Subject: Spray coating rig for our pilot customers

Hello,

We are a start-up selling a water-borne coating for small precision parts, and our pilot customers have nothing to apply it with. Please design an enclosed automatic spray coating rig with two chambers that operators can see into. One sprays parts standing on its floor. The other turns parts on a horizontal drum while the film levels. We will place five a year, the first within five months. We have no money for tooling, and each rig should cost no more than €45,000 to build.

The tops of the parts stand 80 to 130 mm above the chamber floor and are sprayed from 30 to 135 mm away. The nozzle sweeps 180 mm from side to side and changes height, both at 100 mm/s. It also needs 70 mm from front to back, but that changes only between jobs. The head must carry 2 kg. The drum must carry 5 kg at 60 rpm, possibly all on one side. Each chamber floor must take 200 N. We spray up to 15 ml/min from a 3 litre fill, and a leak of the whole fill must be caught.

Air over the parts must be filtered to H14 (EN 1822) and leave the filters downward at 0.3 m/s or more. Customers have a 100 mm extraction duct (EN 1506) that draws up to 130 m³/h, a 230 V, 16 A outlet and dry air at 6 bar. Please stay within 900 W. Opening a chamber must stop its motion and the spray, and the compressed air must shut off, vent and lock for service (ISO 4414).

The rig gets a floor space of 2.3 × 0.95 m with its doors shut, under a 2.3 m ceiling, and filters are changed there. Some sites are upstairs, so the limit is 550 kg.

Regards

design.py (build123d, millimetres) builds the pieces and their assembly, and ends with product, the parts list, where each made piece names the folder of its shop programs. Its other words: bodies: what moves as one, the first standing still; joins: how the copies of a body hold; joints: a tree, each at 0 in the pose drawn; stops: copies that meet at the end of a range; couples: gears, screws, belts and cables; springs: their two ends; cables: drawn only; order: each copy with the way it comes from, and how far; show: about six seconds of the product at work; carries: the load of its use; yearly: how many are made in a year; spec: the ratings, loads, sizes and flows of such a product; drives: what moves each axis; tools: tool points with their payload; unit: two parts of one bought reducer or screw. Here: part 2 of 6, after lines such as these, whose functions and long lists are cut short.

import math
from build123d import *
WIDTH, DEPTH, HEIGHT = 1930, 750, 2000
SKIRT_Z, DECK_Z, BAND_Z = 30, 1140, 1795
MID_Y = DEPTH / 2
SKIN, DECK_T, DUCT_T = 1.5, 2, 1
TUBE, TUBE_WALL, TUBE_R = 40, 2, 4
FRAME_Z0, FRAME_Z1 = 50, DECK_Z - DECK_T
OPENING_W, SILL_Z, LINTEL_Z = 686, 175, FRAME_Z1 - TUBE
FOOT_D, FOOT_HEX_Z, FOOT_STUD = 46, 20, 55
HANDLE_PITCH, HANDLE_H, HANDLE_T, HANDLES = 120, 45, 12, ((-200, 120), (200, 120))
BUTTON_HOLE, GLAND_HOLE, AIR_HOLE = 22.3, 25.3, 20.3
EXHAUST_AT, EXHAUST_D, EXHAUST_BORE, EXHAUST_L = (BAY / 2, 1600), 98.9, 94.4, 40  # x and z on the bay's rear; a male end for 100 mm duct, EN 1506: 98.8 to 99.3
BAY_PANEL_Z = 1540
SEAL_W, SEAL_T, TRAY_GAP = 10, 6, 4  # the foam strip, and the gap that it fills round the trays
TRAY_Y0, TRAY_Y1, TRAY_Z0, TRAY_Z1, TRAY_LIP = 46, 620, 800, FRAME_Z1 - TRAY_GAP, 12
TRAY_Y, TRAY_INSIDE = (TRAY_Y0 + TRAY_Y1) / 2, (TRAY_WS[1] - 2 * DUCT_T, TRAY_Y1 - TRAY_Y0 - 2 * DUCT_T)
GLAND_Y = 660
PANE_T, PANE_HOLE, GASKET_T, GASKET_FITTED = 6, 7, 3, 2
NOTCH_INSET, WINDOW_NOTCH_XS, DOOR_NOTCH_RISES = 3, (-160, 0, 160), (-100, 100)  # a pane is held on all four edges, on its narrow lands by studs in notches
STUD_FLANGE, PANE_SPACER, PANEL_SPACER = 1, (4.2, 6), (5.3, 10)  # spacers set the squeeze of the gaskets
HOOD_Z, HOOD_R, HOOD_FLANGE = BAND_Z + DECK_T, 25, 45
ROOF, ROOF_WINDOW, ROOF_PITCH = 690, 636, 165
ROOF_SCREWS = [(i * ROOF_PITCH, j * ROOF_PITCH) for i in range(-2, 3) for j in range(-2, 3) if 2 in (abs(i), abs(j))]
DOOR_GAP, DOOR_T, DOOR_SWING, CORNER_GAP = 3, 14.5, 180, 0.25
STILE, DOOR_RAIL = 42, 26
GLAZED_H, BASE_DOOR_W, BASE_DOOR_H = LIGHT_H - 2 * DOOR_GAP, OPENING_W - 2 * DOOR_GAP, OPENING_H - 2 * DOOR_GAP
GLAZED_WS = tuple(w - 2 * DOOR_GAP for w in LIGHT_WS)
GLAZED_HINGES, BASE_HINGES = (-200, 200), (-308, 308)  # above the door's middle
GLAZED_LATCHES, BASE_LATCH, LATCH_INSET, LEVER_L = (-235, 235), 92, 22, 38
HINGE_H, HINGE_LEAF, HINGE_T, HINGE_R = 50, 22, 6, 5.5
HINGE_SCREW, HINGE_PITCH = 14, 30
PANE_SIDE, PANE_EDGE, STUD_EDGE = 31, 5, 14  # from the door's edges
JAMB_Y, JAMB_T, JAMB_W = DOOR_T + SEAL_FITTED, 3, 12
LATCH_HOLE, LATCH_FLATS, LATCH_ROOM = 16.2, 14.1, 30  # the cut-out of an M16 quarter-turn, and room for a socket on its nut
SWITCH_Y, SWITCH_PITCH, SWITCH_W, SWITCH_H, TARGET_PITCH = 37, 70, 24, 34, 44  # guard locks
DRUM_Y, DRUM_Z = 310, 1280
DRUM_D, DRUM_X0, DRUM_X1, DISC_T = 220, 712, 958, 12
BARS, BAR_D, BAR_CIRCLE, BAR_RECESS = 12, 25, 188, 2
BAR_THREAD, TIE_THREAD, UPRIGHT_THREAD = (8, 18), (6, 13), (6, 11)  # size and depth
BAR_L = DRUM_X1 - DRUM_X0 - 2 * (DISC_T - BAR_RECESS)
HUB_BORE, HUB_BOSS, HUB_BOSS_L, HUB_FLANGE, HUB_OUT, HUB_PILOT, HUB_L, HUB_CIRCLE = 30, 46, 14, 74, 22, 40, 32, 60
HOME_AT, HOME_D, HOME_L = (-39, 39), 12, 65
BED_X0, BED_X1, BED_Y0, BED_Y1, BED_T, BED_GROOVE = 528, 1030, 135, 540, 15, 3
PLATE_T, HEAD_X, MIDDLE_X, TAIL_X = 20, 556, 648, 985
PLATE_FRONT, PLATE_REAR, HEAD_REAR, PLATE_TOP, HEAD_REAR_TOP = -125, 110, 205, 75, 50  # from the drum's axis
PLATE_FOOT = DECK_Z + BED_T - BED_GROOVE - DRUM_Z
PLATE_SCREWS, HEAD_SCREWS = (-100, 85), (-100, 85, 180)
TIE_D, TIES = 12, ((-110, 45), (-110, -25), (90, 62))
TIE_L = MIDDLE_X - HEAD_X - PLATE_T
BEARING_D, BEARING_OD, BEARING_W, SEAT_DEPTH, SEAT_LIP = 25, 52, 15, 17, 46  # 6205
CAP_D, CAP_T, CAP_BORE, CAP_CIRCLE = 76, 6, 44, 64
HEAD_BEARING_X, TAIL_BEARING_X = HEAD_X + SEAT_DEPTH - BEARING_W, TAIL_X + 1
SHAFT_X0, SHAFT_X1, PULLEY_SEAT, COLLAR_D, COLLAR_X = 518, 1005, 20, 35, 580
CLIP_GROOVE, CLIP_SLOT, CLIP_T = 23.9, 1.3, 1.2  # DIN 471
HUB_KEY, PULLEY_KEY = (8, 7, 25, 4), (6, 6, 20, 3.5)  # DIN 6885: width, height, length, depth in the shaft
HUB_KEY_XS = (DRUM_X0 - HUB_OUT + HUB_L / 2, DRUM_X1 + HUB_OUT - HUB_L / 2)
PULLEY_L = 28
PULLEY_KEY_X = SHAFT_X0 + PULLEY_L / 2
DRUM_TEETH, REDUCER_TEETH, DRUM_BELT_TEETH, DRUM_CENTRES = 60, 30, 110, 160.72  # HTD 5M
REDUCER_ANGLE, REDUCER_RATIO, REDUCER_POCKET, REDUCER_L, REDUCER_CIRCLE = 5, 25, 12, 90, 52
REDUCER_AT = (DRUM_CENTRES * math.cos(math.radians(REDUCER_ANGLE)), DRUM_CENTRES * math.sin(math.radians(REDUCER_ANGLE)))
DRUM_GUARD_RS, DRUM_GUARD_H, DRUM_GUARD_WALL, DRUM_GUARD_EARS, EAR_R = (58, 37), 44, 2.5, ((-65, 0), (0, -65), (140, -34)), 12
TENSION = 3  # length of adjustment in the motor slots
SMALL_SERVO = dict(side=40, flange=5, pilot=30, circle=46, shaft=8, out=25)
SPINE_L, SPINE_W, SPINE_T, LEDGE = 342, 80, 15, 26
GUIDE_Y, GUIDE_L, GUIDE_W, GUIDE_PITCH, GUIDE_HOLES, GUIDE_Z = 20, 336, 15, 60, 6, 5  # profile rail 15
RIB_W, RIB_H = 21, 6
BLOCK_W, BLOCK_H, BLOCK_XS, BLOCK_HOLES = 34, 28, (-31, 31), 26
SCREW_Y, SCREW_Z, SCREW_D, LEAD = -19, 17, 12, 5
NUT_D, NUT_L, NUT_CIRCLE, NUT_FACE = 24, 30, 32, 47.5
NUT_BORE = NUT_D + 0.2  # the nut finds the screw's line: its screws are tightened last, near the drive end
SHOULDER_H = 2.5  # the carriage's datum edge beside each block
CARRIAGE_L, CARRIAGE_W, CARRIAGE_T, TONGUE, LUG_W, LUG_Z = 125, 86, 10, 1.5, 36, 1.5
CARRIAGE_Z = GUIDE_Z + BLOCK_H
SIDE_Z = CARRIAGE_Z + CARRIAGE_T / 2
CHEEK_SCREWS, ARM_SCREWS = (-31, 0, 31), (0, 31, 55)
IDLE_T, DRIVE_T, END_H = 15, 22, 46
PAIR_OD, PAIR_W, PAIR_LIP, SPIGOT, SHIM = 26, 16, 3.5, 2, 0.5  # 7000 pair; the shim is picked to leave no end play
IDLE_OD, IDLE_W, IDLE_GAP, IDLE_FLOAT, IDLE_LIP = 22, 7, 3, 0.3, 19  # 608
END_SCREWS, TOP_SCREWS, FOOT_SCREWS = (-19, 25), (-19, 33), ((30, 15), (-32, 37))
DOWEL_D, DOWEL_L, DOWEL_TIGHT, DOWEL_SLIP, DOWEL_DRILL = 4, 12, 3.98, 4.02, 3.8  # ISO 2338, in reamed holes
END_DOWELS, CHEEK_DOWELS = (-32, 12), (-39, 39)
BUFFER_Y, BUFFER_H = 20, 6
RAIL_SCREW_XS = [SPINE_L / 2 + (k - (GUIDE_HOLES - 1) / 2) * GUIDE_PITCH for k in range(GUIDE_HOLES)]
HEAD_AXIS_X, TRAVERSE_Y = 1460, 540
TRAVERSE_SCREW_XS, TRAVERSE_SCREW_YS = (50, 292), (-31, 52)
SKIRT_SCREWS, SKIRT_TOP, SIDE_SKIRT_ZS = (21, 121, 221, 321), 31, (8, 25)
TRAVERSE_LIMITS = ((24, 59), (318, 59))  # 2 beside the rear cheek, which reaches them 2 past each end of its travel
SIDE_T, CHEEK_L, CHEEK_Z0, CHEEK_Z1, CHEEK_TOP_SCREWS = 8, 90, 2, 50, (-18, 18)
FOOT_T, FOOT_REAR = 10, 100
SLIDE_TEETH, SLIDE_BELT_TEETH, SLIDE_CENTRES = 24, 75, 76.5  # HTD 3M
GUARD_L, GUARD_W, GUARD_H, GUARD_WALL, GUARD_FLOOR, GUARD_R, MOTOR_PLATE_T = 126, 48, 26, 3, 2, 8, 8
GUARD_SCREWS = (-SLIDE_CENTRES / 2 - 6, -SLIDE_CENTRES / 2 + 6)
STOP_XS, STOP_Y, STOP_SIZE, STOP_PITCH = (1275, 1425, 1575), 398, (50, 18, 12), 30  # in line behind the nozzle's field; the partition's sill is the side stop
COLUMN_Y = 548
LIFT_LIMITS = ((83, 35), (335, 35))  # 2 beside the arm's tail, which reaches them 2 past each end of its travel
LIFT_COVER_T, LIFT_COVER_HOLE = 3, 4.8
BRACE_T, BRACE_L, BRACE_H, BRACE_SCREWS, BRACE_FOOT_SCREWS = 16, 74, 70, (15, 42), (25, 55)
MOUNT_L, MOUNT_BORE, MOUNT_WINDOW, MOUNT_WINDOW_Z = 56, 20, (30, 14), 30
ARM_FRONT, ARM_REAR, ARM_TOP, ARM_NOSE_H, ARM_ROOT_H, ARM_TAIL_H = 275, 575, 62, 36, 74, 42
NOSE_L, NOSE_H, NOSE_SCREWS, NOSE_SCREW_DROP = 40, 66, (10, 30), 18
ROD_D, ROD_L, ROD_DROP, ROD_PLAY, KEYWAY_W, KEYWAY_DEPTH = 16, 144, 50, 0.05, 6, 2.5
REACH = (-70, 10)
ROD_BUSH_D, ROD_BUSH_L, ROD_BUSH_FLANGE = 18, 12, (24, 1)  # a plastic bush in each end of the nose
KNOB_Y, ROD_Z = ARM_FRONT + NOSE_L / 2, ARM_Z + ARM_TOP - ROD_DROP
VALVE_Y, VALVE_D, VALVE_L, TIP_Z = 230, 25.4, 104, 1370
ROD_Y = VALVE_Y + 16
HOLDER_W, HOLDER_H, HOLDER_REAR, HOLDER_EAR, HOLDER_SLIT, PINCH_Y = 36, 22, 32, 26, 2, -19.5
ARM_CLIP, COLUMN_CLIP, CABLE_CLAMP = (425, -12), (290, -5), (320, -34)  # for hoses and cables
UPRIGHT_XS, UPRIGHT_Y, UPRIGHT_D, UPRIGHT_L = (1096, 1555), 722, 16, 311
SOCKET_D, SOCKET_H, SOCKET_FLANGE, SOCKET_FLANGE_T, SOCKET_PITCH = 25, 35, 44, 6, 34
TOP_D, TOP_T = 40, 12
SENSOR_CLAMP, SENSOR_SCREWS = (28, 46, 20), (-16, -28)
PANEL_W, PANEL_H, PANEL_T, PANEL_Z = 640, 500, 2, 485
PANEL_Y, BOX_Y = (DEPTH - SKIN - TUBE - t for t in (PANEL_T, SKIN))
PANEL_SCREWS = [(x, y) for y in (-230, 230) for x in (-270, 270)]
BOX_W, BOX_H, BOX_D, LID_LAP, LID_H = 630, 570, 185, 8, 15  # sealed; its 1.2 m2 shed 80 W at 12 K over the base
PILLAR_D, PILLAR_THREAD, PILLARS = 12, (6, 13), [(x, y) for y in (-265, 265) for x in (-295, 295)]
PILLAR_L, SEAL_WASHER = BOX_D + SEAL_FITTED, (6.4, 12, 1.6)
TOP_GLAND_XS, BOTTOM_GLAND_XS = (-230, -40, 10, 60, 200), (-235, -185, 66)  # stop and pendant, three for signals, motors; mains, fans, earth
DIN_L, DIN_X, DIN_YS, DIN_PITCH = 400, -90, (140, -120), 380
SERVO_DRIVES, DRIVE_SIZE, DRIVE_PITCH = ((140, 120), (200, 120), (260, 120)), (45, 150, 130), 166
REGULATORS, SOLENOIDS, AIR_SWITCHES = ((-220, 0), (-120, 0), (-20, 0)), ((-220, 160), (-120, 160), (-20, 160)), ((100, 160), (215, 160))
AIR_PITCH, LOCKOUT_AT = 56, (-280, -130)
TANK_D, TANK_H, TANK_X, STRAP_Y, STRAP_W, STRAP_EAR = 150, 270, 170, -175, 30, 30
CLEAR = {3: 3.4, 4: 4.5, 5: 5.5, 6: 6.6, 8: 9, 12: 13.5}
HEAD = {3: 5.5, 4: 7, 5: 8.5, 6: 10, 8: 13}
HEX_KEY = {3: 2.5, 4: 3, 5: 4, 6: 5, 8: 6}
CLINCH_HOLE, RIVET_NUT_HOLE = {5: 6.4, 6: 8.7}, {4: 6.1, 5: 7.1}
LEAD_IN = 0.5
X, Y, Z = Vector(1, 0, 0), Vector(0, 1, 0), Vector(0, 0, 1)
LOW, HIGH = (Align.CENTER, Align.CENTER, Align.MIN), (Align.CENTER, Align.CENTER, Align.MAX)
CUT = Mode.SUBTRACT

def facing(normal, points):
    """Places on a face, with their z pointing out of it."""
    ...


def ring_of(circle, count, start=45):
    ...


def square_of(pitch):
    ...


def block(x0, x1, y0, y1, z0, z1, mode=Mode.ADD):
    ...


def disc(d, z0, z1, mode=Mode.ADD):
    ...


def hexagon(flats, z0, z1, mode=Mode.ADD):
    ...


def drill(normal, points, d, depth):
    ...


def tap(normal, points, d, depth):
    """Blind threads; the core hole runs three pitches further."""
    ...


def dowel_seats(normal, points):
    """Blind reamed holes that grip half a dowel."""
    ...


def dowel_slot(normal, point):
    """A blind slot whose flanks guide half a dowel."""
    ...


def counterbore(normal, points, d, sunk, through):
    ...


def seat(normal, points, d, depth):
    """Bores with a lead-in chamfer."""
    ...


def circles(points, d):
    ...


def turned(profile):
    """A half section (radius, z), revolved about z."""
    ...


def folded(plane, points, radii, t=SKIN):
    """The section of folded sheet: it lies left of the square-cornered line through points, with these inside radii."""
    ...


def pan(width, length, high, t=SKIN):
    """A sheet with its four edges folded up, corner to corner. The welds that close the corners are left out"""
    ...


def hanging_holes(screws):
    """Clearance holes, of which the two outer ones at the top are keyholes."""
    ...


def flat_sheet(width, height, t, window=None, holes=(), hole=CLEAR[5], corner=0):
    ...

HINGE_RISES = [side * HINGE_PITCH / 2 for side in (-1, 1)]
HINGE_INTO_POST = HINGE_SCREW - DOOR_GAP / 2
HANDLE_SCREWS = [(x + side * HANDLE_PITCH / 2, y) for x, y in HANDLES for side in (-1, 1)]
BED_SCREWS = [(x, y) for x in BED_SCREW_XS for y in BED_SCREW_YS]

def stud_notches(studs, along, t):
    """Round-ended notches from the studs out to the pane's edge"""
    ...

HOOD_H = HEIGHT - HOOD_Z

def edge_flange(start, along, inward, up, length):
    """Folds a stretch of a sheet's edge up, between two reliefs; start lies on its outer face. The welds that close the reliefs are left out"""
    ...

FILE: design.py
EXHAUST_PROFILE = [(EXHAUST_D / 2, 0), (EXHAUST_D / 2, EXHAUST_L - 4), (EXHAUST_D / 2 - 1, EXHAUST_L)]


def make_exhaust_spigot():
    with BuildPart() as spigot:
        turned([(EXHAUST_BORE / 2, 0), *EXHAUST_PROFILE, (EXHAUST_BORE / 2, EXHAUST_L)])
    return spigot.part


def end_cap(height, inside, hatch=None):
    with BuildPart() as cap:
        with BuildSketch() as outline:
            Rectangle(DEPTH, height, align=Align.MIN)
            fillet(outline.vertices().group_by(Axis.Y)[-1], HOOD_R)
            if hatch:
                with Locations(hatch):
                    RectangleRounded(ROOF_WINDOW, ROOF_WINDOW, 5, mode=CUT)
                    circles(ROOF_SCREWS, CLINCH_HOLE[5])
        extrude(amount=SKIN)
        edge_flange(Vector(HOOD_FLANGE, 0, 0 if inside.Z > 0 else SKIN), X, Y, inside, DEPTH - 2 * HOOD_FLANGE)
    return cap.part


def make_bay_end():  # the fans are changed through its hatch
    return end_cap(HEIGHT - DECK_Z, Z, (MID_Y, BAY_PANEL_Z - DECK_Z))


def make_hood_end():
    return end_cap(HOOD_H, -Z)


def make_roof_panel():
    return flat_sheet(ROOF, ROOF, SKIN, holes=ROOF_SCREWS, hole=CLEAR[6], corner=3)


def make_bay_panel():
    with BuildPart() as panel:
        with BuildSketch():
            RectangleRounded(ROOF, ROOF, 3)
            hanging_holes(ROOF_SCREWS)
            circles(HANDLE_SCREWS, CLEAR[5])
        extrude(amount=SKIN)
    return panel.part


def make_roof_gasket():
    return flat_sheet(ROOF - 2, ROOF - 2, GASKET_T, (ROOF_WINDOW + 2, ROOF_WINDOW + 2), ROOF_SCREWS, PANEL_SPACER[1] + 0.5, 3)


# ---------------------------------------------------------------- doors: the hinges at -x, z into the cabinet


def door_hinge_holes(width, hinges):
    return [(HINGE_INTO_POST - width / 2, hinge + rise) for hinge in hinges for rise in HINGE_RISES]


def rail_studs(width):
    return [(k * (width - 2 * STILE - 50) / 4, side * (GLAZED_H / 2 - STUD_EDGE)) for k in range(-2, 3) for side in (-1, 1)]


def stile_studs(width):
    return [(side * (width / 2 - PANE_SIDE - NOTCH_INSET), rise) for side in (-1, 1) for rise in DOOR_NOTCH_RISES]


def pane_studs(width):
    return rail_studs(width) + stile_studs(width)


def target_studs(width):
    return [(width / 2 - LATCH_INSET, side * TARGET_PITCH / 2) for side in (-1, 1)]


def with_flats(d, flats):
    with BuildSketch(mode=Mode.PRIVATE) as outline:
        Circle(d / 2)
        Rectangle(flats, d, mode=Mode.INTERSECT)
    return outline.sketch


def door(width, height, hinges, latches, window=None):
    with BuildPart() as leaf:
        pan(width, height, DOOR_T)
        with BuildSketch():
            with Locations(*door_hinge_holes(width, hinges)):
                Circle(CLINCH_HOLE[5] / 2)
            with Locations(*[(width / 2 - LATCH_INSET, rise) for rise in latches]):
                add(with_flats(LATCH_HOLE, LATCH_FLATS))
            if window:
                RectangleRounded(*window, 2)
        extrude(amount=SKIN, mode=CUT)
    return leaf.part


def make_left_base_door():
    return door(BASE_DOOR_W, BASE_DOOR_H, BASE_HINGES, [-BASE_LATCH])


def make_right_base_door():
    return door(BASE_DOOR_W, BASE_DOOR_H, BASE_HINGES, [BASE_LATCH])


def glazed_door(width):
    return door(width, GLAZED_H, GLAZED_HINGES, GLAZED_LATCHES, (width - 2 * STILE, GLAZED_H - 2 * DOOR_RAIL))


def door_pane(width, t, window=None):
    with BuildPart() as pane:
        add(flat_sheet(width - 2 * PANE_SIDE, GLAZED_H - 2 * PANE_EDGE, t, window, rail_studs(width), PANE_HOLE, 4))
        stud_notches(stile_studs(width), X, t)
        drill(Z, [(width / 2 - LATCH_INSET, rise, t) for rise in GLAZED_LATCHES], LATCH_ROOM, t)
    return pane.part


def door_gasket(width):
    return door_pane(width, GASKET_T, (width - 2 * STILE + 2, GLAZED_H - 2 * DOOR_RAIL + 2))


def make_left_glazed_door():
    return glazed_door(GLAZED_WS[0])


def make_right_glazed_door():
    return glazed_door(GLAZED_WS[1])


def make_left_pane():
    return door_pane(GLAZED_WS[0], PANE_T)


def make_right_pane():
    return door_pane(GLAZED_WS[1], PANE_T)


def make_left_pane_gasket():
    return door_gasket(GLAZED_WS[0])


def make_right_pane_gasket():
    return door_gasket(GLAZED_WS[1])


# ---------------------------------------------------------------- drum: z along its axis, y up


def make_drum_bed():
    with BuildPart() as bed:
        with BuildSketch():
            with Locations((BED_X0, BED_Y0)):
                RectangleRounded(BED_X1 - BED_X0, BED_Y1 - BED_Y0, 8, align=Align.MIN)
        extrude(amount=BED_T)
        for x, screws in ((HEAD_X, HEAD_SCREWS), (MIDDLE_X, PLATE_SCREWS), (TAIL_X, PLATE_SCREWS)):
            block(x - 0.05, x + PLATE_T + 0.05, BED_Y0, BED_Y1, BED_T - BED_GROOVE, BED_T, CUT)
            counterbore(-Z, [(x + PLATE_T / 2, DRUM_Y + y, 0) for y in screws], 6, 6.5, BED_T)
        drill(Z, [(x, y, BED_T) for x, y in BED_SCREWS], CLEAR[8], BED_T)
    return bed.part


def standing_plate(screws, *rear_corners):
    with BuildSketch() as outline:
        Polygon((PLATE_FRONT, PLATE_TOP), (PLATE_FRONT, PLATE_FOOT), *rear_corners, (PLATE_REAR, PLATE_TOP), align=None)
        fillet(outline.vertices().filter_by(lambda corner: corner.Y > 0), 8)
    extrude(outline.sketch, amount=PLATE_T)
    seat(-Z, [(0, 0, 0)], BEARING_OD, SEAT_DEPTH)
    drill(-Z, [(0, 0, 0)], SEAT_LIP, PLATE_T)
    drill(-Z, [(x, y, 0) for x, y in TIES], CLEAR[6], PLATE_T)
    tap(-Y, [(x, PLATE_FOOT, PLATE_T / 2) for x in screws], 6, 17)


def make_head_plate():
    """Carries the locating bearing, and the reducer in slots that tension the belt."""
    with BuildPart() as plate:
        standing_plate(HEAD_SCREWS, (HEAD_REAR, PLATE_FOOT), (HEAD_REAR, HEAD_REAR_TOP))
        tap(-Z, [(x, y, 0) for x, y in ring_of(CAP_CIRCLE, 4)], 5, 10)
        tap(-Z, [(x, y, 0) for x, y in DRUM_GUARD_EARS], 4, 9)
        with BuildSketch(Plane.XY.offset(PLATE_T)):
            with Locations(REDUCER_AT):
                RectangleRounded(62 + TENSION, 62, 9)
        extrude(amount=-REDUCER_POCKET, mode=CUT)
        with BuildSketch():
            with Locations(REDUCER_AT):
                SlotCenterToCenter(TENSION, 40.2)
                with Locations(*ring_of(REDUCER_CIRCLE, 4)):
                    SlotCenterToCenter(TENSION, CLEAR[5])
        extrude(amount=PLATE_T, mode=CUT)
    return plate.part


def make_support_plate():
    """Holds the lip seal in the middle, and the floating bearing at the tail."""
    with BuildPart() as plate:
        standing_plate(PLATE_SCREWS, (PLATE_REAR, PLATE_FOOT))
        drill(-Z, [(*HOME_AT, 0)], HOME_D + 0.5, PLATE_T)
    return plate.part


def belt_outline(shrink):
    (r1, r2), far = (r - shrink for r in DRUM_GUARD_RS), Vector(REDUCER_AT)
    sides = [X.rotate(Axis.Z, REDUCER_ANGLE + side * math.degrees(math.acos((r1 - r2) / DRUM_CENTRES))) for side in (-1, 1)]
    with BuildSketch() as outline:
        Circle(r1)
        with Locations(far):
            Circle(r2)
        Polygon(r1 * sides[0], far + r2 * sides[0], far + r2 * sides[1], r1 * sides[1], align=None)
    return outline.sketch


def make_drum_belt_guard():
    """A hood over both pulleys, with three ears on the head plate."""
    with BuildPart() as guard:
        extrude(belt_outline(0), amount=DRUM_GUARD_H, dir=-Z)
        fillet(guard.edges().group_by(Axis.Z)[0], 3)
        with Locations(*DRUM_GUARD_EARS):
            Cylinder(EAR_R, 3, align=HIGH)
        extrude(belt_outline(DRUM_GUARD_WALL), amount=DRUM_GUARD_H - DRUM_GUARD_WALL, dir=-Z, mode=CUT)
        drill(Z, [(x, y, 0) for x, y in DRUM_GUARD_EARS], CLEAR[4], 3)
    return guard.part


def tapped_rod(d, length, thread, depth):
    with BuildPart() as rod:
        disc(d, 0, length)
        tap(Z, [(0, 0, length)], thread, depth)
        tap(-Z, [(0, 0, 0)], thread, depth)
    return rod.part


def make_tie_rod():
    return tapped_rod(TIE_D, TIE_L, *TIE_THREAD)


def make_drum_bar():
    return tapped_rod(BAR_D, BAR_L, *BAR_THREAD)


def make_drum_disc():
    with BuildPart() as plate:
        disc(DRUM_D, 0, DISC_T)
        seat(-Z, [(0, 0, 0)], HUB_PILOT, DISC_T)
        bars = [(x, y, DISC_T) for x, y in ring_of(BAR_CIRCLE, BARS, 15)]
        drill(Z, bars, BAR_D + 0.3, BAR_RECESS)
        drill(Z, bars, CLEAR[8], DISC_T)
        drill(-Z, [(x, y, 0) for x, y in (*ring_of(HUB_CIRCLE, 4), HOME_AT)], 6, DISC_T)
    return plate.part


HUB_PROFILE = [(HUB_BOSS / 2 - LEAD_IN, 0), (HUB_BOSS / 2, LEAD_IN), (HUB_BOSS / 2, HUB_BOSS_L), (HUB_FLANGE / 2, HUB_BOSS_L), (HUB_FLANGE / 2, HUB_OUT),
               (HUB_PILOT / 2 - 0.02, HUB_OUT), (HUB_PILOT / 2 - 0.02, HUB_L - LEAD_IN), (HUB_PILOT / 2 - 0.02 - LEAD_IN, HUB_L)]
HUB_KEYWAY = HUB_BORE / 2 + 3.3


def make_drum_hub():
    with BuildPart() as hub:
        turned([(0, 0), *HUB_PROFILE, (0, HUB_L)])
        seat(Z, [(0, 0, HUB_L)], HUB_BORE, HUB_L)
        seat(-Z, [(0, 0, 0)], HUB_BORE, HUB_L)
        block(-HUB_KEY[0] / 2, HUB_KEY[0] / 2, 0, HUB_KEYWAY, 0, HUB_L, CUT)
        drill(Z, [(x, y, HUB_OUT) for x, y in ring_of(HUB_CIRCLE, 4)], CLEAR[6], HUB_OUT - HUB_BOSS_L)
        drill(-Y, [(0, -HUB_BOSS / 2, HUB_BOSS_L / 2)], 6, HUB_BOSS / 2)
    return hub.part


# The shaft's steps from the pulley end: (diameter, where it ends). Journals are k6, the seats of hubs and pulley g6.
SHAFT_STEPS = [(PULLEY_SEAT - 0.02, SHAFT_X0 + PULLEY_L), (BEARING_D + 0.01, HEAD_BEARING_X + BEARING_W), (HUB_BORE, COLLAR_X), (COLLAR_D, DRUM_X0 - HUB_OUT),
               (HUB_BORE - 0.02, TAIL_BEARING_X), (BEARING_D + 0.01, SHAFT_X1)]
SHAFT_GROOVES = (HEAD_BEARING_X - CLIP_SLOT, TAIL_BEARING_X + BEARING_W)
SHAFT_KEYWAYS = [(PULLEY_KEY, PULLEY_SEAT, PULLEY_KEY_X), *((HUB_KEY, HUB_BORE, x) for x in HUB_KEY_XS)]


def shaft_profile():
    """Each step has a lead-in at the end from which its part goes on."""
    points, start = [], 0
    for k, (d, end) in enumerate((d, x - SHAFT_X0) for d, x in SHAFT_STEPS):
        points += [(d / 2 - LEAD_IN, start), (d / 2, start + LEAD_IN)] if k <= 3 else [(d / 2, start)]
        points += [(d / 2, end - LEAD_IN), (d / 2 - LEAD_IN, end)] if k >= 4 else [(d / 2, end)]
        start = end
    return points


def make_drum_shaft():
    with BuildPart() as shaft:
        turned([(0, 0), *shaft_profile(), (0, SHAFT_X1 - SHAFT_X0)])
        for x in SHAFT_GROOVES:
            with BuildSketch(Plane.XY.offset(x - SHAFT_X0)):
                Circle(COLLAR_D / 2)
                Circle(CLIP_GROOVE / 2, mode=CUT)
            extrude(amount=CLIP_SLOT, mode=CUT)
        for (width, _, length, depth), d, x in SHAFT_KEYWAYS:
            with BuildSketch(Plane((0, d / 2 - depth, x - SHAFT_X0), x_dir=Z, z_dir=Y)):
                SlotOverall(length, width)
            extrude(amount=depth + 1, mode=CUT)
    return shaft.part


CAP_PROFILE = [(CAP_D / 2 - LEAD_IN, 0), (CAP_D / 2, LEAD_IN), (CAP_D / 2, CAP_T), (BEARING_OD / 2 - 0.03, CAP_T),
               (BEARING_OD / 2 - 0.03, CAP_T + SEAT_DEPTH - BEARING_W - LEAD_IN), (BEARING_OD / 2 - 0.03 - LEAD_IN, CAP_T + SEAT_DEPTH - BEARING_W)]


def make_bearing_cap():
    with BuildPart() as cap:
        turned([(CAP_BORE / 2, 0), *CAP_PROFILE, (CAP_BORE / 2, CAP_PROFILE[-1][1])])
        drill(-Z, [(x, y, 0) for x, y in ring_of(CAP_CIRCLE, 4)], CLEAR[5], CAP_T)
    return cap.part


# ---------------------------------------------------------------- slides

END_SCREW_Z = -SPINE_T / 2
MOTOR_HOLES = ring_of(SMALL_SERVO["circle"], 4)
BLOCK_SCREWS = [(x + u, GUIDE_Y + v) for x in BLOCK_XS for u, v in square_of(BLOCK_HOLES)]
NUT_HOLES = [(SCREW_Y + u, SCREW_Z + v) for u, v in ring_of(NUT_CIRCLE, 4)]


def spine(ledge):
    """A plate with a raised rib, in whose groove the profile rail lies."""
    block(0, SPINE_L, -SPINE_W / 2, SPINE_W / 2 + ledge, -SPINE_T, 0)
    block(0, SPINE_L, GUIDE_Y - RIB_W / 2, GUIDE_Y + RIB_W / 2, 0, RIB_H)
    block(0, SPINE_L, GUIDE_Y - GUIDE_W / 2 - 0.05, GUIDE_Y + GUIDE_W / 2 + 0.05, GUIDE_Z, RIB_H, CUT)
    tap(Z, [(x, GUIDE_Y, GUIDE_Z) for x in RAIL_SCREW_XS], 4, 8)
    tap(-X, [(0, y, END_SCREW_Z) for y in END_SCREWS], 5, 13)
    tap(X, [(SPINE_L, y, END_SCREW_Z) for y in END_SCREWS], 5, 13)
    dowel_seats(-X, [(0, y, END_SCREW_Z) for y in END_DOWELS])
    dowel_seats(X, [(SPINE_L, y, END_SCREW_Z) for y in END_DOWELS])


def make_traverse_bed():
    with BuildPart() as bed:
        spine(LEDGE)
        counterbore(Z, [(x, y, 0) for x in TRAVERSE_SCREW_XS for y in TRAVERSE_SCREW_YS], 6, 6.5, SPINE_T)
        tap(Z, [(x, y, 0) for x, y in TRAVERSE_LIMITS], 3, 7)
        tap(-Y, [(x, -SPINE_W / 2, END_SCREW_Z) for x in SKIRT_SCREWS], 4, 8)
    return bed.part


def make_column():
    with BuildPart() as column:
        spine(0)
        counterbore(Z, [(x, 0, 0) for x in BRACE_SCREWS], 5, 6, SPINE_T)
        tap(-Z, [(x, y, -SPINE_T) for x, y in LIFT_LIMITS], 3, 7)
        tap(-Z, [(x, y, -SPINE_T) for x, y in (COLUMN_CLIP, CABLE_CLAMP)], 4, 8)
    return column.part


def end_plate(t, inner, sunk):
    """x from 0 to t; inner is the way in which the carriage lies."""
    block(0, t, -SPINE_W / 2, SPINE_W / 2, -SPINE_T, END_H)
    inside, outside = (t, 0) if inner.X > 0 else (0, t)
    counterbore(-inner, [(outside, y, END_SCREW_Z) for y in END_SCREWS], 5, sunk, t)
    tap(inner, [(inside, BUFFER_Y, SIDE_Z)], 4, 8)
    tap(Z, [(t / 2, y, END_H) for y in TOP_SCREWS], 4, 8)
    drill(X, [(t, END_DOWELS[0], END_SCREW_Z)], DOWEL_SLIP, t)
    dowel_slot(inner, (inside, END_DOWELS[1], END_SCREW_Z))
    for side in (-1, 1):
        tap(side * Y, [(t / 2, side * SPINE_W / 2, z) for z in SIDE_SKIRT_ZS], 3, 6)


def make_idle_end():
    with BuildPart() as end:
        end_plate(IDLE_T, X, 6)
        seat(X, [(IDLE_T, SCREW_Y, SCREW_Z)], IDLE_OD, IDLE_GAP + IDLE_W + IDLE_FLOAT)
        drill(X, [(IDLE_T, SCREW_Y, SCREW_Z)], IDLE_LIP, IDLE_T)
        drill(-X, [(0, y, z) for y, z in FOOT_SCREWS], 5, IDLE_T)
        dowel_slot(-X, (0, END_DOWELS[1], END_SCREW_Z))
    return end.part


def make_drive_end():
    with BuildPart() as end:
        end_plate(DRIVE_T, -X, 13)
        seat(X, [(DRIVE_T, SCREW_Y, SCREW_Z)], PAIR_OD, DRIVE_T - PAIR_LIP)
        drill(X, [(DRIVE_T, SCREW_Y, SCREW_Z)], 21, DRIVE_T)
        tap(X, [(DRIVE_T, SCREW_Y + u, SCREW_Z + v) for u, v in MOTOR_HOLES], 4, 11)
    return end.part


def make_carriage():
    """A plate on two guide blocks, with the lug for the ball nut; its edges are tongues for the side plates."""
    half, top = CARRIAGE_W / 2 + TONGUE, CARRIAGE_Z + CARRIAGE_T
    with BuildPart() as carriage:
        block(-CARRIAGE_L / 2, CARRIAGE_L / 2, -half, half, CARRIAGE_Z, top)
        block(NUT_FACE - NUT_L, NUT_FACE, SCREW_Y - LUG_W / 2, SCREW_Y + LUG_W / 2, LUG_Z, CARRIAGE_Z)
        for x in (-NUT_FACE, NUT_FACE - NUT_L):
            block(x, x + NUT_L, SCREW_Y + LUG_W / 2, GUIDE_Y - BLOCK_W / 2, CARRIAGE_Z - SHOULDER_H, CARRIAGE_Z)
        seat(X, [(NUT_FACE, SCREW_Y, SCREW_Z)], NUT_BORE, NUT_L)
        tap(X, [(NUT_FACE, y, z) for y, z in NUT_HOLES], 4, 8)
        counterbore(Z, [(x, y, top) for x, y in BLOCK_SCREWS], 4, 4.2, CARRIAGE_T)
        for side in (-1, 1):
            tap(side * Y, [(x, side * half, SIDE_Z) for x in sorted({*CHEEK_SCREWS, *ARM_SCREWS})], 5, 11)
    return carriage.part


def make_cheek():
    """x along the slide, y up, z from its outer face to the carriage."""
    with BuildPart() as cheek:
        block(-CHEEK_L / 2, CHEEK_L / 2, CHEEK_Z0, CHEEK_Z1, 0, SIDE_T)
        block(-CHEEK_L / 2, CHEEK_L / 2, CARRIAGE_Z - 0.05, CARRIAGE_Z + CARRIAGE_T + 0.05, SIDE_T - TONGUE, SIDE_T, CUT)
        drill(-Z, [(x, SIDE_Z, 0) for x in CHEEK_SCREWS], CLEAR[5], SIDE_T)
        tap(Y, [(x, CHEEK_Z1, SIDE_T / 2) for x in CHEEK_TOP_SCREWS], 4, 7.5)
        dowel_seats(Y, [(x, CHEEK_Z1, SIDE_T / 2) for x in CHEEK_DOWELS])
    return cheek.part


CHEEK_OUT = CARRIAGE_W / 2 + SIDE_T
FOOT_TO_CHEEK = [(x, side * (CHEEK_OUT - SIDE_T / 2)) for x in CHEEK_TOP_SCREWS for side in (-1, 1)]
BRACE_Y = COLUMN_Y + SPINE_T - TRAVERSE_Y
FOOT_TO_COLUMN = [(-y, COLUMN_Y - z - TRAVERSE_Y) for y, z in FOOT_SCREWS] + [(0, BRACE_Y + y) for y in BRACE_FOOT_SCREWS]
FOOT_DOWELS = [(-y, COLUMN_Y - END_SCREW_Z - TRAVERSE_Y) for y in END_DOWELS]


def make_column_foot():
    with BuildPart() as foot:
        with BuildSketch():
            with Locations((0, -CHEEK_OUT)):
                RectangleRounded(CHEEK_L, CHEEK_OUT + FOOT_REAR, 3, align=(Align.CENTER, Align.MIN))
        extrude(amount=FOOT_T)
        drill(Z, [(x, y, FOOT_T) for x, y in FOOT_TO_CHEEK], CLEAR[4], FOOT_T)
        counterbore(-Z, [(x, y, 0) for x, y in FOOT_TO_COLUMN], 5, 5.5, FOOT_T)
        drill(Z, [(x, y, FOOT_T) for x, y in FOOT_DOWELS], DOWEL_TIGHT, FOOT_T)
        drill(Z, [(CHEEK_DOWELS[0], SIDE_T / 2 - CHEEK_OUT, FOOT_T)], DOWEL_SLIP, FOOT_T)  # only the front cheek is dowelled
        dowel_slot(-Z, (CHEEK_DOWELS[1], SIDE_T / 2 - CHEEK_OUT, 0))
    return foot.part


def make_column_brace():
    with BuildPart() as brace:
        with BuildSketch():
            Polygon((0, 0), (BRACE_L, 0), (BRACE_L, 18), (22, BRACE_H), (0, BRACE_H), align=None)
        extrude(amount=BRACE_T)
        tap(-X, [(0, IDLE_T + x, BRACE_T / 2) for x in BRACE_SCREWS], 5, 13)
        tap(-Y, [(x, 0, BRACE_T / 2) for x in BRACE_FOOT_SCREWS], 5, 13)
    return brace.part


def bearing_spigot():
    """Centres a motor mount in the drive end, and locks the outer rings of the bearing pair."""
    disc(PAIR_OD - 0.05, -SPIGOT, 0)
    disc(MOUNT_BORE, -SPIGOT, MOTOR_PLATE_T, CUT)


def make_lift_motor_mount():
    side = SMALL_SERVO["side"]
    with BuildPart() as mount:
        block(-side / 2, side / 2, -side / 2, side / 2, 0, MOUNT_L)
        bearing_spigot()
        seat(Z, [(0, 0, MOUNT_L)], SMALL_SERVO["pilot"], MOUNT_L - MOTOR_PLATE_T)
        drill(Z, [(x, y, MOUNT_L) for x, y in MOTOR_HOLES], CLEAR[4], MOUNT_L)
        with BuildSketch(Plane((0, side / 2, MOUNT_WINDOW_Z), x_dir=Z, z_dir=Y)):  # the coupling is clamped through this window
            SlotOverall(*MOUNT_WINDOW)
        extrude(amount=-side / 2, mode=CUT)
    return mount.part


def guard_outline(shrink=0):
    with Locations((-SLIDE_CENTRES / 2, 0)):
        RectangleRounded(GUARD_L - 2 * shrink, GUARD_W - 2 * shrink, GUARD_R - shrink)


def make_traverse_motor_plate():
    with BuildPart() as plate:
        with BuildSketch():
            guard_outline()
            with Locations((-SLIDE_CENTRES, 0)):
                SlotCenterToCenter(TENSION / 2, SMALL_SERVO["pilot"] + 0.2, mode=CUT)
                with Locations(*MOTOR_HOLES):
                    SlotCenterToCenter(TENSION / 2, CLEAR[4], mode=CUT)
            circles(MOTOR_HOLES, CLEAR[4])
            circles([(x, 0) for x in GUARD_SCREWS], 4)
        extrude(amount=MOTOR_PLATE_T)
        bearing_spigot()
    return plate.part


def make_belt_guard():
    with BuildPart() as guard:
        with BuildSketch():
            guard_outline()
        extrude(amount=GUARD_H)
        with BuildSketch():
            guard_outline(GUARD_WALL)
            with Locations((-SLIDE_CENTRES / 2, 0)):  # a post between the belt's runs
                SlotCenterToCenter(GUARD_SCREWS[1] - GUARD_SCREWS[0], 10, mode=CUT)
        extrude(amount=GUARD_H - GUARD_FLOOR, mode=CUT)
        drill(Z, [(x, 0, GUARD_H) for x in GUARD_SCREWS], CLEAR[4], GUARD_H)
    return guard.part


COVER_L, COVER_X = IDLE_T + SPINE_L + DRIVE_T - 1, (SPINE_L + DRIVE_T - IDLE_T) / 2
END_XS = (-IDLE_T / 2, SPINE_L + DRIVE_T / 2)
COVER_HOLES = [(x, y) for x in END_XS for y in TOP_SCREWS]
SKIRT_Y = (SKIRT_TOP - SPINE_T + 1) / 2
SIDE_SKIRT_HOLES = [(x - COVER_X, z - SKIRT_TOP / 2) for x in END_XS for z in SIDE_SKIRT_ZS]


def make_traverse_cover():
    return flat_sheet(COVER_L, SPINE_W, SKIN, holes=[(x - COVER_X, y) for x, y in COVER_HOLES], hole=CLEAR[4], corner=2)


def make_lift_cover():
    """A clear shield between the spray and the lift's screw and rail"""
    return flat_sheet(COVER_L, SPINE_W, LIFT_COVER_T, holes=[(x - COVER_X, y) for x, y in COVER_HOLES], hole=LIFT_COVER_HOLE, corner=2)


def make_traverse_skirt():
    return flat_sheet(COVER_L, SKIRT_TOP + SPINE_T - 1, SKIN, holes=[(x - COVER_X, END_SCREW_Z - SKIRT_Y) for x in SKIRT_SCREWS], hole=CLEAR[4], corner=2)


def make_side_skirt():
    """Closes a slide's side, up to the slot in which the carriage runs."""
    return flat_sheet(COVER_L, SKIRT_TOP - 0.5, SKIN, holes=SIDE_SKIRT_HOLES, hole=CLEAR[3], corner=2)


def make_work_stop():
    length, width, height = STOP_SIZE
    with BuildPart() as stop:
        with BuildSketch():
            RectangleRounded(length, width, 3)
        extrude(amount=height)
        counterbore(Z, [(side * STOP_PITCH / 2, 0, height) for side in (-1, 1)], 5, 5.5, height)
    return stop.part


# ---------------------------------------------------------------- arm: x to the rear, y up from the carriage's middle

ARM_ROOT = COLUMN_Y - SIDE_Z
NOSE_SCREW_Z = ARM_TOP - NOSE_SCREW_DROP


def arm_plate(inner):
    """z from 0 to SIDE_T; inner is the face that takes the carriage's tongue."""
    root, tail = ARM_TOP - ARM_ROOT_H, ARM_TOP - ARM_TAIL_H
    with BuildPart() as plate:
        with BuildSketch() as outline:
            Polygon((ARM_FRONT, ARM_TOP), (ARM_FRONT, ARM_TOP - ARM_NOSE_H), (ARM_FRONT + NOSE_L, ARM_TOP - ARM_NOSE_H), (ARM_ROOT - 20, root), (ARM_ROOT + 20, root),
                    (ARM_REAR, tail), (ARM_REAR, ARM_TOP), align=None)
            for x0, x1 in ((335, 392), (440, 488)):  # lightening windows
                lower = [(x, ARM_TOP - ARM_NOSE_H + 11 + (ARM_NOSE_H - ARM_ROOT_H) * (x - ARM_FRONT - NOSE_L) / (ARM_ROOT - 20 - ARM_FRONT - NOSE_L)) for x in (x0, x1)]
                Polygon(*lower, (x1, ARM_TOP - 10), (x0, ARM_TOP - 10), align=None, mode=CUT)
            fillet(outline.vertices(), 5.5)
            circles([(ARM_ROOT, y) for y in ARM_SCREWS] + [(ARM_FRONT + x, NOSE_SCREW_Z) for x in NOSE_SCREWS], CLEAR[5])
            circles([(ARM_CLIP[0], NOSE_SCREW_Z + ARM_CLIP[1])], 4)
        extrude(amount=SIDE_T)
        block(ARM_ROOT - CARRIAGE_T / 2 - 0.05, ARM_ROOT + CARRIAGE_T / 2 + 0.05, root, ARM_TOP, inner - TONGUE, inner + TONGUE, CUT)
    return plate.part


def make_left_arm_plate():
    return arm_plate(SIDE_T)


def make_right_arm_plate():
    return arm_plate(0)


def make_arm_nose():
    """Its origin is where the knob's axis meets the rod's."""
    with BuildPart() as nose:
        block(-CARRIAGE_W / 2, CARRIAGE_W / 2, -NOSE_L / 2, NOSE_L / 2, ROD_DROP - NOSE_H, ROD_DROP)
        chamfer(nose.edges().filter_by(Axis.Y).group_by(Axis.Z)[0], NOSE_H - ARM_NOSE_H - 2)
        for side in (-1, 1):
            seat(side * Y, [(0, side * NOSE_L / 2, 0)], ROD_BUSH_D, NOSE_L)
        drill(Z, [(0, 0, ROD_DROP)], 8, ROD_DROP)
        drill(Z, [(0, 0, ROD_DROP)], CLEAR[8], 20)
        for side in (-1, 1):
            tap(side * X, [(side * CARRIAGE_W / 2, y - NOSE_L / 2, ROD_DROP - NOSE_SCREW_DROP) for y in NOSE_SCREWS], 5, 10)
    return nose.part


KEYWAY_AT = KNOB_Y - ROD_Y - sum(REACH) / 2


def make_reach_rod():
    with BuildPart() as rod:
        disc(ROD_D - ROD_PLAY, 0, ROD_L)
        with BuildSketch(Plane((0, -ROD_D / 2, KEYWAY_AT), x_dir=Z, z_dir=Y)):  # the knob's point ends the travel at both ends
            SlotCenterToCenter(REACH[1] - REACH[0], KEYWAY_W)
        extrude(amount=KEYWAY_DEPTH, mode=CUT)
    return rod.part


def make_valve_holder():
    """A slit clamp round the valve's cylinder."""
    with BuildPart() as holder:
        with BuildSketch() as outline:
            with Locations((0, -HOLDER_EAR)):
                Rectangle(HOLDER_W, HOLDER_EAR + HOLDER_REAR, align=(Align.CENTER, Align.MIN))
            chamfer(outline.vertices().group_by(Axis.Y)[0], 2)
        extrude(amount=HOLDER_H / 2, both=True)
        seat(Z, [(0, 0, HOLDER_H / 2)], VALVE_D, HOLDER_H)
        block(-HOLDER_SLIT / 2, HOLDER_SLIT / 2, -HOLDER_EAR, 0, -HOLDER_H / 2, HOLDER_H / 2, CUT)
        seat(Y, [(0, HOLDER_REAR, 0)], ROD_D, VALVE_Y + HOLDER_REAR - ROD_Y)
        drill(X, [(HOLDER_W / 2, PINCH_Y, 0)], 5, HOLDER_W)
        drill(X, [(HOLDER_W / 2, PINCH_Y, 0)], CLEAR[5], HOLDER_W / 2)
        drill(X, [(HOLDER_W / 2, HOLDER_REAR - 8, 0)], 5, HOLDER_W / 2)
    return holder.part


# ---------------------------------------------------------------- uprights

SOCKET_PROFILE = [(SOCKET_FLANGE / 2, 0), (SOCKET_FLANGE / 2, SOCKET_FLANGE_T), (SOCKET_D / 2, SOCKET_FLANGE_T), (SOCKET_D / 2, SOCKET_H - 1), (SOCKET_D / 2 - 1, SOCKET_H)]
TOP_PROFILE = [(TOP_D / 2, 0), (TOP_D / 2, TOP_T - 2), (TOP_D / 2 - 2, TOP_T)]
UPRIGHT_BORE = UPRIGHT_D + 0.2


def make_upright():
    with BuildPart() as post:
        disc(UPRIGHT_D, 0, UPRIGHT_L)
        tap(Z, [(0, 0, UPRIGHT_L)], *UPRIGHT_THREAD)
    return post.part

def make_upright_foot():
    with BuildPart() as foot:
        turned([(UPRIGHT_BORE / 2, 0), *SOCKET_PROFILE, (UPRIGHT_BORE / 2, SOCKET_H)])
        drill(Z, [(side * SOCKET_PITCH / 2, 0, SOCKET_FLANGE_T) for side in (-1, 1)], CLEAR[4], SOCKET_FLANGE_T)
        drill(-Y, [(0, -SOCKET_D / 2, SOCKET_H - 10)], 4, SOCKET_D / 2)
    return foot.part


def make_upright_top():
    with BuildPart() as top:
        turned([(CLEAR[6] / 2, 0), *TOP_PROFILE, (CLEAR[6] / 2, TOP_T)])
    return top.part


def make_sensor_clamp():
    width, length, height = SENSOR_CLAMP
    with BuildPart() as clamp:
        with BuildSketch():
            with Locations((0, width / 2)):
                RectangleRounded(width, length, 3, align=(Align.CENTER, Align.MAX))
            Circle(UPRIGHT_BORE / 2, mode=CUT)
        extrude(amount=height)
        drill(X, [(width / 2, 0, height / 2)], 4, width / 2)
        tap(-X, [(-width / 2, y, height / 2) for y in SENSOR_SCREWS], 3, 7)
    return clamp.part


# ---------------------------------------------------------------- control box and pneumatic plate: x right, y up, z to the doors

DIN_SCREWS = [(DIN_X + side * DIN_PITCH / 2, y) for y in DIN_YS for side in (-1, 1)]
DRIVE_SCREWS = [(x, y + side * DRIVE_PITCH / 2) for x, y in SERVO_DRIVES for side in (-1, 1)]
AIR_SCREWS = [(x + side * AIR_PITCH / 2, y) for x, y in (*REGULATORS, *SOLENOIDS, *AIR_SWITCHES, LOCKOUT_AT) for side in (-1, 1)]
STRAP_HALF = TANK_D / 2 + SKIN
STRAP_SCREWS = [(TANK_X + side * (STRAP_HALF + STRAP_EAR / 2 + 2), STRAP_Y) for side in (-1, 1)]


def make_control_box():
    """Back, top and bottom; the gear stands on the back, and the front edges press into the lid's seal."""
    line = [(-BOX_H / 2, BOX_D), (-BOX_H / 2, -SKIN), (BOX_H / 2, -SKIN), (BOX_H / 2, BOX_D)]
    with BuildPart() as box:
        extrude(folded(Plane.YZ, line, (SKIN, SKIN)), amount=BOX_W / 2 - SKIN, both=True)
        drill(Z, [(x, y, 0) for x, y in PANEL_SCREWS + PILLARS], CLEAR[6], SKIN)
        drill(Z, [(x, y, 0) for x, y in DIN_SCREWS + DRIVE_SCREWS], RIVET_NUT_HOLE[4], SKIN)
        for side, xs in ((1, TOP_GLAND_XS), (-1, BOTTOM_GLAND_XS)):
            drill(side * Y, [(x, side * BOX_H / 2, BOX_Y - GLAND_Y) for x in xs], GLAND_HOLE, SKIN)
    return box.part


def make_box_side():
    with BuildPart() as side:
        with BuildSketch() as outline:
            with Locations((0, -SKIN)):
                Rectangle(BOX_H, BOX_D + SKIN, align=(Align.CENTER, Align.MIN))
            fillet(outline.vertices().group_by(Axis.Y)[0], 2 * SKIN)
        extrude(amount=SKIN / 2, both=True)
    return side.part


def make_box_lid():
    """It comes off only with a key. Its four screws draw it on to the pillars, which set the seal's squeeze."""
    with BuildPart() as lid:
        pan(BOX_W + 2 * LID_LAP, BOX_H + 2 * LID_LAP, LID_H)
        drill(-Z, [(x, y, 0) for x, y in PILLARS], CLEAR[6], SKIN)
    return lid.part


def make_lid_pillar():
    return tapped_rod(PILLAR_D, PILLAR_L, *PILLAR_THREAD)


def make_pneumatic_plate():
    with BuildPart() as plate:
        with BuildSketch():
            RectangleRounded(PANEL_W, PANEL_H, 5)
            circles(PANEL_SCREWS, CLEAR[6])
            circles(AIR_SCREWS + STRAP_SCREWS, RIVET_NUT_HOLE[4])
        extrude(amount=-PANEL_T)
    return plate.part


def make_tank_strap():
    reach = TANK_D + SKIN
    with BuildPart() as strap:
        with BuildSketch() as section:
            with Locations((0, TANK_D / 2)):
                Circle(STRAP_HALF)
            Rectangle(2 * STRAP_HALF, TANK_D / 2, align=(Align.CENTER, Align.MIN))
            Rectangle(2 * (STRAP_HALF + STRAP_EAR), SKIN, align=(Align.CENTER, Align.MIN))
            with Locations((0, TANK_D / 2)):
                Circle(TANK_D / 2, mode=CUT)
                Rectangle(TANK_D, reach, align=(Align.CENTER, Align.MAX), mode=CUT)
            for side in (-1, 1):
                fillet(section.vertices().sort_by_distance((side * STRAP_HALF, SKIN, 0))[0], SKIN)
                fillet(section.vertices().sort_by_distance((side * TANK_D / 2, 0, 0))[0], 2 * SKIN)
        extrude(amount=STRAP_W / 2, both=True)
        drill(Y, [(x - TANK_X, SKIN, 0) for x, _ in STRAP_SCREWS], CLEAR[5], SKIN)
    return strap.part


# ---------------------------------------------------------------- standard parts


def shank(d, length):
    turned([(0, 0), (0, -length), (d / 2 - 0.1 * d, -length), (d / 2, 0.1 * d - length), (d / 2, 0)])


def make_cap_screw(d, length):
    with BuildPart() as screw:
        shank(d, length)
        turned([(0, 0), (HEAD[d] / 2, 0), (HEAD[d] / 2, 0.9 * d), (HEAD[d] / 2 - 0.08 * d, d), (0, d)])
        hexagon(HEX_KEY[d], 0.45 * d, d, CUT)
    return screw.part


def make_button_screw(d, length):
    rim, top = 0.95 * d if d < 6 else 0.875 * d, 0.55 * d
    with BuildPart() as screw:
        shank(d, length)
        with BuildSketch(Plane.XZ):
            with BuildLine():
                Polyline((0.4 * d, top), (0, top), (0, 0), (rim, 0), (rim, 0.15 * top))
                RadiusArc((rim, 0.15 * top), (0.4 * d, top), -1.1 * d)
            make_face()
        revolve(axis=Axis.Z)
        hexagon(0.62 * d, 0.3 * top, top, CUT)
    return screw.part


def make_countersunk_screw(d, length):
    with BuildPart() as screw:
        shank(d, length)
        turned([(0, 0), (0, -0.62 * d), (d / 2, -0.62 * d), (1.12 * d, 0)])
        hexagon(0.6 * d, -0.4 * d, 0, CUT)
    return screw.part


def make_set_screw(d, length):
    with BuildPart() as screw:
        shank(d, length)
        hexagon(d / 2, -0.4 * length, 0, CUT)
    return screw.part


def make_nut(d, flats, height, collar=0, flange=0):
    with BuildPart() as nut:
        hexagon(flats, 0, height)
        if collar:
            disc(0.92 * flats, height, height + collar)
        if flange:
            disc(flange, 0, 0.8)
        disc(d, 0, height + collar, CUT)
    return nut.part


def make_flange_bolt(d, length, flats, head, flange):
    with BuildPart() as bolt:
        shank(d, length)
        disc(flange, 0, 1)
        hexagon(flats, 1, head)
    return bolt.part


def make_thumb_screw(d, length):  # without its knurl
    with BuildPart() as screw:
        shank(d, length)
        disc(2 * d, 0, 1.5 * d)
        disc(4 * d, 1.5 * d, 2.3 * d)
    return screw.part


def make_round_nut(d, outside, height):
    with BuildPart() as nut:
        disc(outside, 0, height)
        disc(d, 0, height, CUT)
        with PolarLocations(outside / 2, 4):
            Box(2, 3, 2 * height, mode=CUT)
    return nut.part


def make_clinch_nut(d):
    body, height = {5: (8.7, 2), 6: (11, 4)}[d]
    with BuildPart() as nut:
        turned([(d / 2, -0.9), (CLINCH_HOLE[d] / 2, -0.9), (CLINCH_HOLE[d] / 2, 0), (body / 2, 0), (body / 2, height), (d / 2, height)])
    return nut.part


def make_rivet_nut(d):  # without the collar that setting folds up behind the wall
    r, neck = RIVET_NUT_HOLE[d] / 2, d / 2 + 0.3
    with BuildPart() as nut:
        turned([(neck, 0), (r, 0), (r, -9.6), (r - 0.4, -10), (d / 2, -10), (d / 2, -4), (neck, -4)])
    return nut.part


def make_weld_stud(d, length):
    with BuildPart() as stud:
        turned([(0, 0), (d / 2 + 0.75, 0), (d / 2 + 0.75, STUD_FLANGE), (d / 2, STUD_FLANGE), (d / 2, length - 0.4), (d / 2 - 0.4, length), (0, length)])
    return stud.part


def make_dowel():
    r = DOWEL_D / 2
    with BuildPart() as dowel:
        turned([(0, 0), (r - 0.4, 0), (r, 0.4), (r, DOWEL_L - 0.4), (r - 0.4, DOWEL_L), (0, DOWEL_L)])
    return dowel.part


def make_rod_bush():
    flange, t = ROD_BUSH_FLANGE
    with BuildPart() as bush:
        disc(flange, 0, t)
        disc(ROD_BUSH_D, t - ROD_BUSH_L, 0)
        disc(ROD_D, t - ROD_BUSH_L, t, CUT)
    return bush.part


def bow(plane, length, height, t):
    """A grip that stands on the plane's x axis."""
    with BuildSketch(plane) as outline:
        RectangleRounded(length, 2 * height, 1.5 * t)
        RectangleRounded(length - 2 * t, 2 * (height - t), 0.5 * t, mode=CUT)
        Rectangle(length, height, align=(Align.CENTER, Align.MAX), mode=CUT)
    extrude(outline.sketch, amount=t / 2, both=True)


def make_handle():
    with BuildPart() as handle:
        bow(Plane.XZ, HANDLE_PITCH + HANDLE_T, HANDLE_H, HANDLE_T)
        fillet(handle.edges().filter_by(lambda edge: abs(edge.center().Y) > 1 and edge.center().Z > 1), 3)
        drill(-Z, [(side * HANDLE_PITCH / 2, 0, 0) for side in (-1, 1)], 5, 12)
    return handle.part


def make_key(width, height, length, _):
    with BuildPart() as key:
        with BuildSketch():
            SlotOverall(length, width)
        extrude(amount=height)
    return key.part


def make_circlip(groove, t, back, lug):
    with BuildPart() as ring:
        with BuildSketch():
            with Locations((0, 0.2 * back)):
                Circle(groove / 2 + 0.8 * back)
            with Locations((0, -groove / 2 - lug / 2 + 0.6)):
                RectangleRounded(0.5 * groove + 1, lug, 0.6)
            Circle(groove / 2, mode=CUT)
            Rectangle(groove / 6, groove, align=(Align.CENTER, Align.MAX), mode=CUT)
        extrude(amount=t)
    return ring.part


def make_ring(inside, outside, width):
    with BuildPart() as ring:
        disc(outside, 0, width)
        disc(inside, 0, width, CUT)
    return ring.part


def make_shaft_seal():
    r, outer = COLLAR_D / 2, BEARING_OD / 2 + 0.1  # its rubber jacket is 0.2 over the bore
    with BuildPart() as seal:
        turned([(r + 1.5, 0), (outer, 0), (outer, 7), (outer - 2, 7), (outer - 2, 2), (r + 2.5, 2), (r + 2.5, 6.5), (r + 1.6, 6.5), (r, 5.2), (r, 4.8), (r + 1.4, 2)])
    return seal.part


def make_levelling_foot():
    with BuildPart() as foot:
        turned([(0, 0), (FOOT_D / 2, 0), (FOOT_D / 2, 4), (FOOT_D / 2 - 3, 7), (8, 11), (6, 13), (6, FOOT_HEX_Z + FOOT_STUD - 1), (5, FOOT_HEX_Z + FOOT_STUD), (0, FOOT_HEX_Z + FOOT_STUD)])
        hexagon(14, 13, FOOT_HEX_Z)
    return foot.part


def make_door_seal(width, height):
    return flat_sheet(width - 2, height - 2, SEAL_T, (width - 2 - 2 * SEAL_W, height - 2 - 2 * SEAL_W))


def make_side_seal():
    """Along the rail under the tray's screws, and up both ends to the seals under the deck."""
    length, low, high = TRAY_Y1 - TRAY_Y0 + SEAL_W, LINTEL_Z + TUBE_R, FRAME_Z1 - SEAL_T
    with BuildPart() as seal:
        with BuildSketch():
            with Locations((TRAY_Y + TRAY_LIP / 2, high)):
                Rectangle(length, high - low, align=(Align.CENTER, Align.MAX))
                Rectangle(length - 2 * SEAL_W, high - low - SEAL_W, align=(Align.CENTER, Align.MAX), mode=CUT)
        extrude(amount=SEAL_T / 2, both=True)
    return seal.part


# ---------------------------------------------------------------- door fittings

KNUCKLE = 10  # half the height of the door leaf's knuckle


def hinge_leaf(side):
    """A leaf that lies on the face y = HINGE_T, cut back round the pin. Its front is level with the axis, so the leaves meet at half a turn."""
    with BuildSketch(Plane.XZ) as outline:
        Rectangle(HINGE_LEAF - DOOR_GAP / 2, HINGE_H, align=(Align.MIN if side > 0 else Align.MAX, Align.CENTER))
        fillet(outline.vertices().group_by(Axis.X)[-1 if side > 0 else 0], 7)
    extrude(outline.sketch.moved(Pos(side * DOOR_GAP / 2, HINGE_T, 0)), amount=HINGE_T, dir=-Y)
    with Locations(*facing(-Y, [(side * HINGE_SCREW, 0, rise) for rise in HINGE_RISES])):
        Cylinder(CLEAR[5] / 2, HINGE_T, align=HIGH, mode=CUT)
        Cone(2.5, 5.6, 3.1, align=HIGH, mode=CUT)
    disc(2 * HINGE_R + 0.6, -HINGE_H / 2, HINGE_H / 2, CUT)


def make_hinge_fixed_leaf():
    with BuildPart() as leaf:
        hinge_leaf(-1)
        for z0, z1 in ((-HINGE_H / 2, -KNUCKLE - 0.05), (KNUCKLE + 0.05, HINGE_H / 2)):
            disc(2 * HINGE_R, z0, z1)
            block(-7, -3, 0, HINGE_T - 1, z0, z1)
        disc(5, -HINGE_H / 2, HINGE_H / 2)
    return leaf.part


def make_hinge_door_leaf():
    with BuildPart() as leaf:
        hinge_leaf(1)
        disc(2 * HINGE_R, -KNUCKLE, KNUCKLE)
        block(3, 7, 0, HINGE_T - 1, -KNUCKLE, KNUCKLE)
        disc(5.06, -KNUCKLE, KNUCKLE, CUT)
    return leaf.part


CAM_Z = JAMB_Y + JAMB_T


def make_latch_body():
    with BuildPart() as body:
        turned([(0, -4), (11, -4), (12, -3), (12, 0), (0, 0)])
        extrude(with_flats(16, 14), amount=CAM_Z - 0.05)
        disc(8.06, -4, CAM_Z, CUT)
        with Locations((0, 0, 8)):  # the quarter turn of the spindle's tab
            Cylinder(6.2, 6, arc_size=135, align=None, mode=CUT)
    return body.part
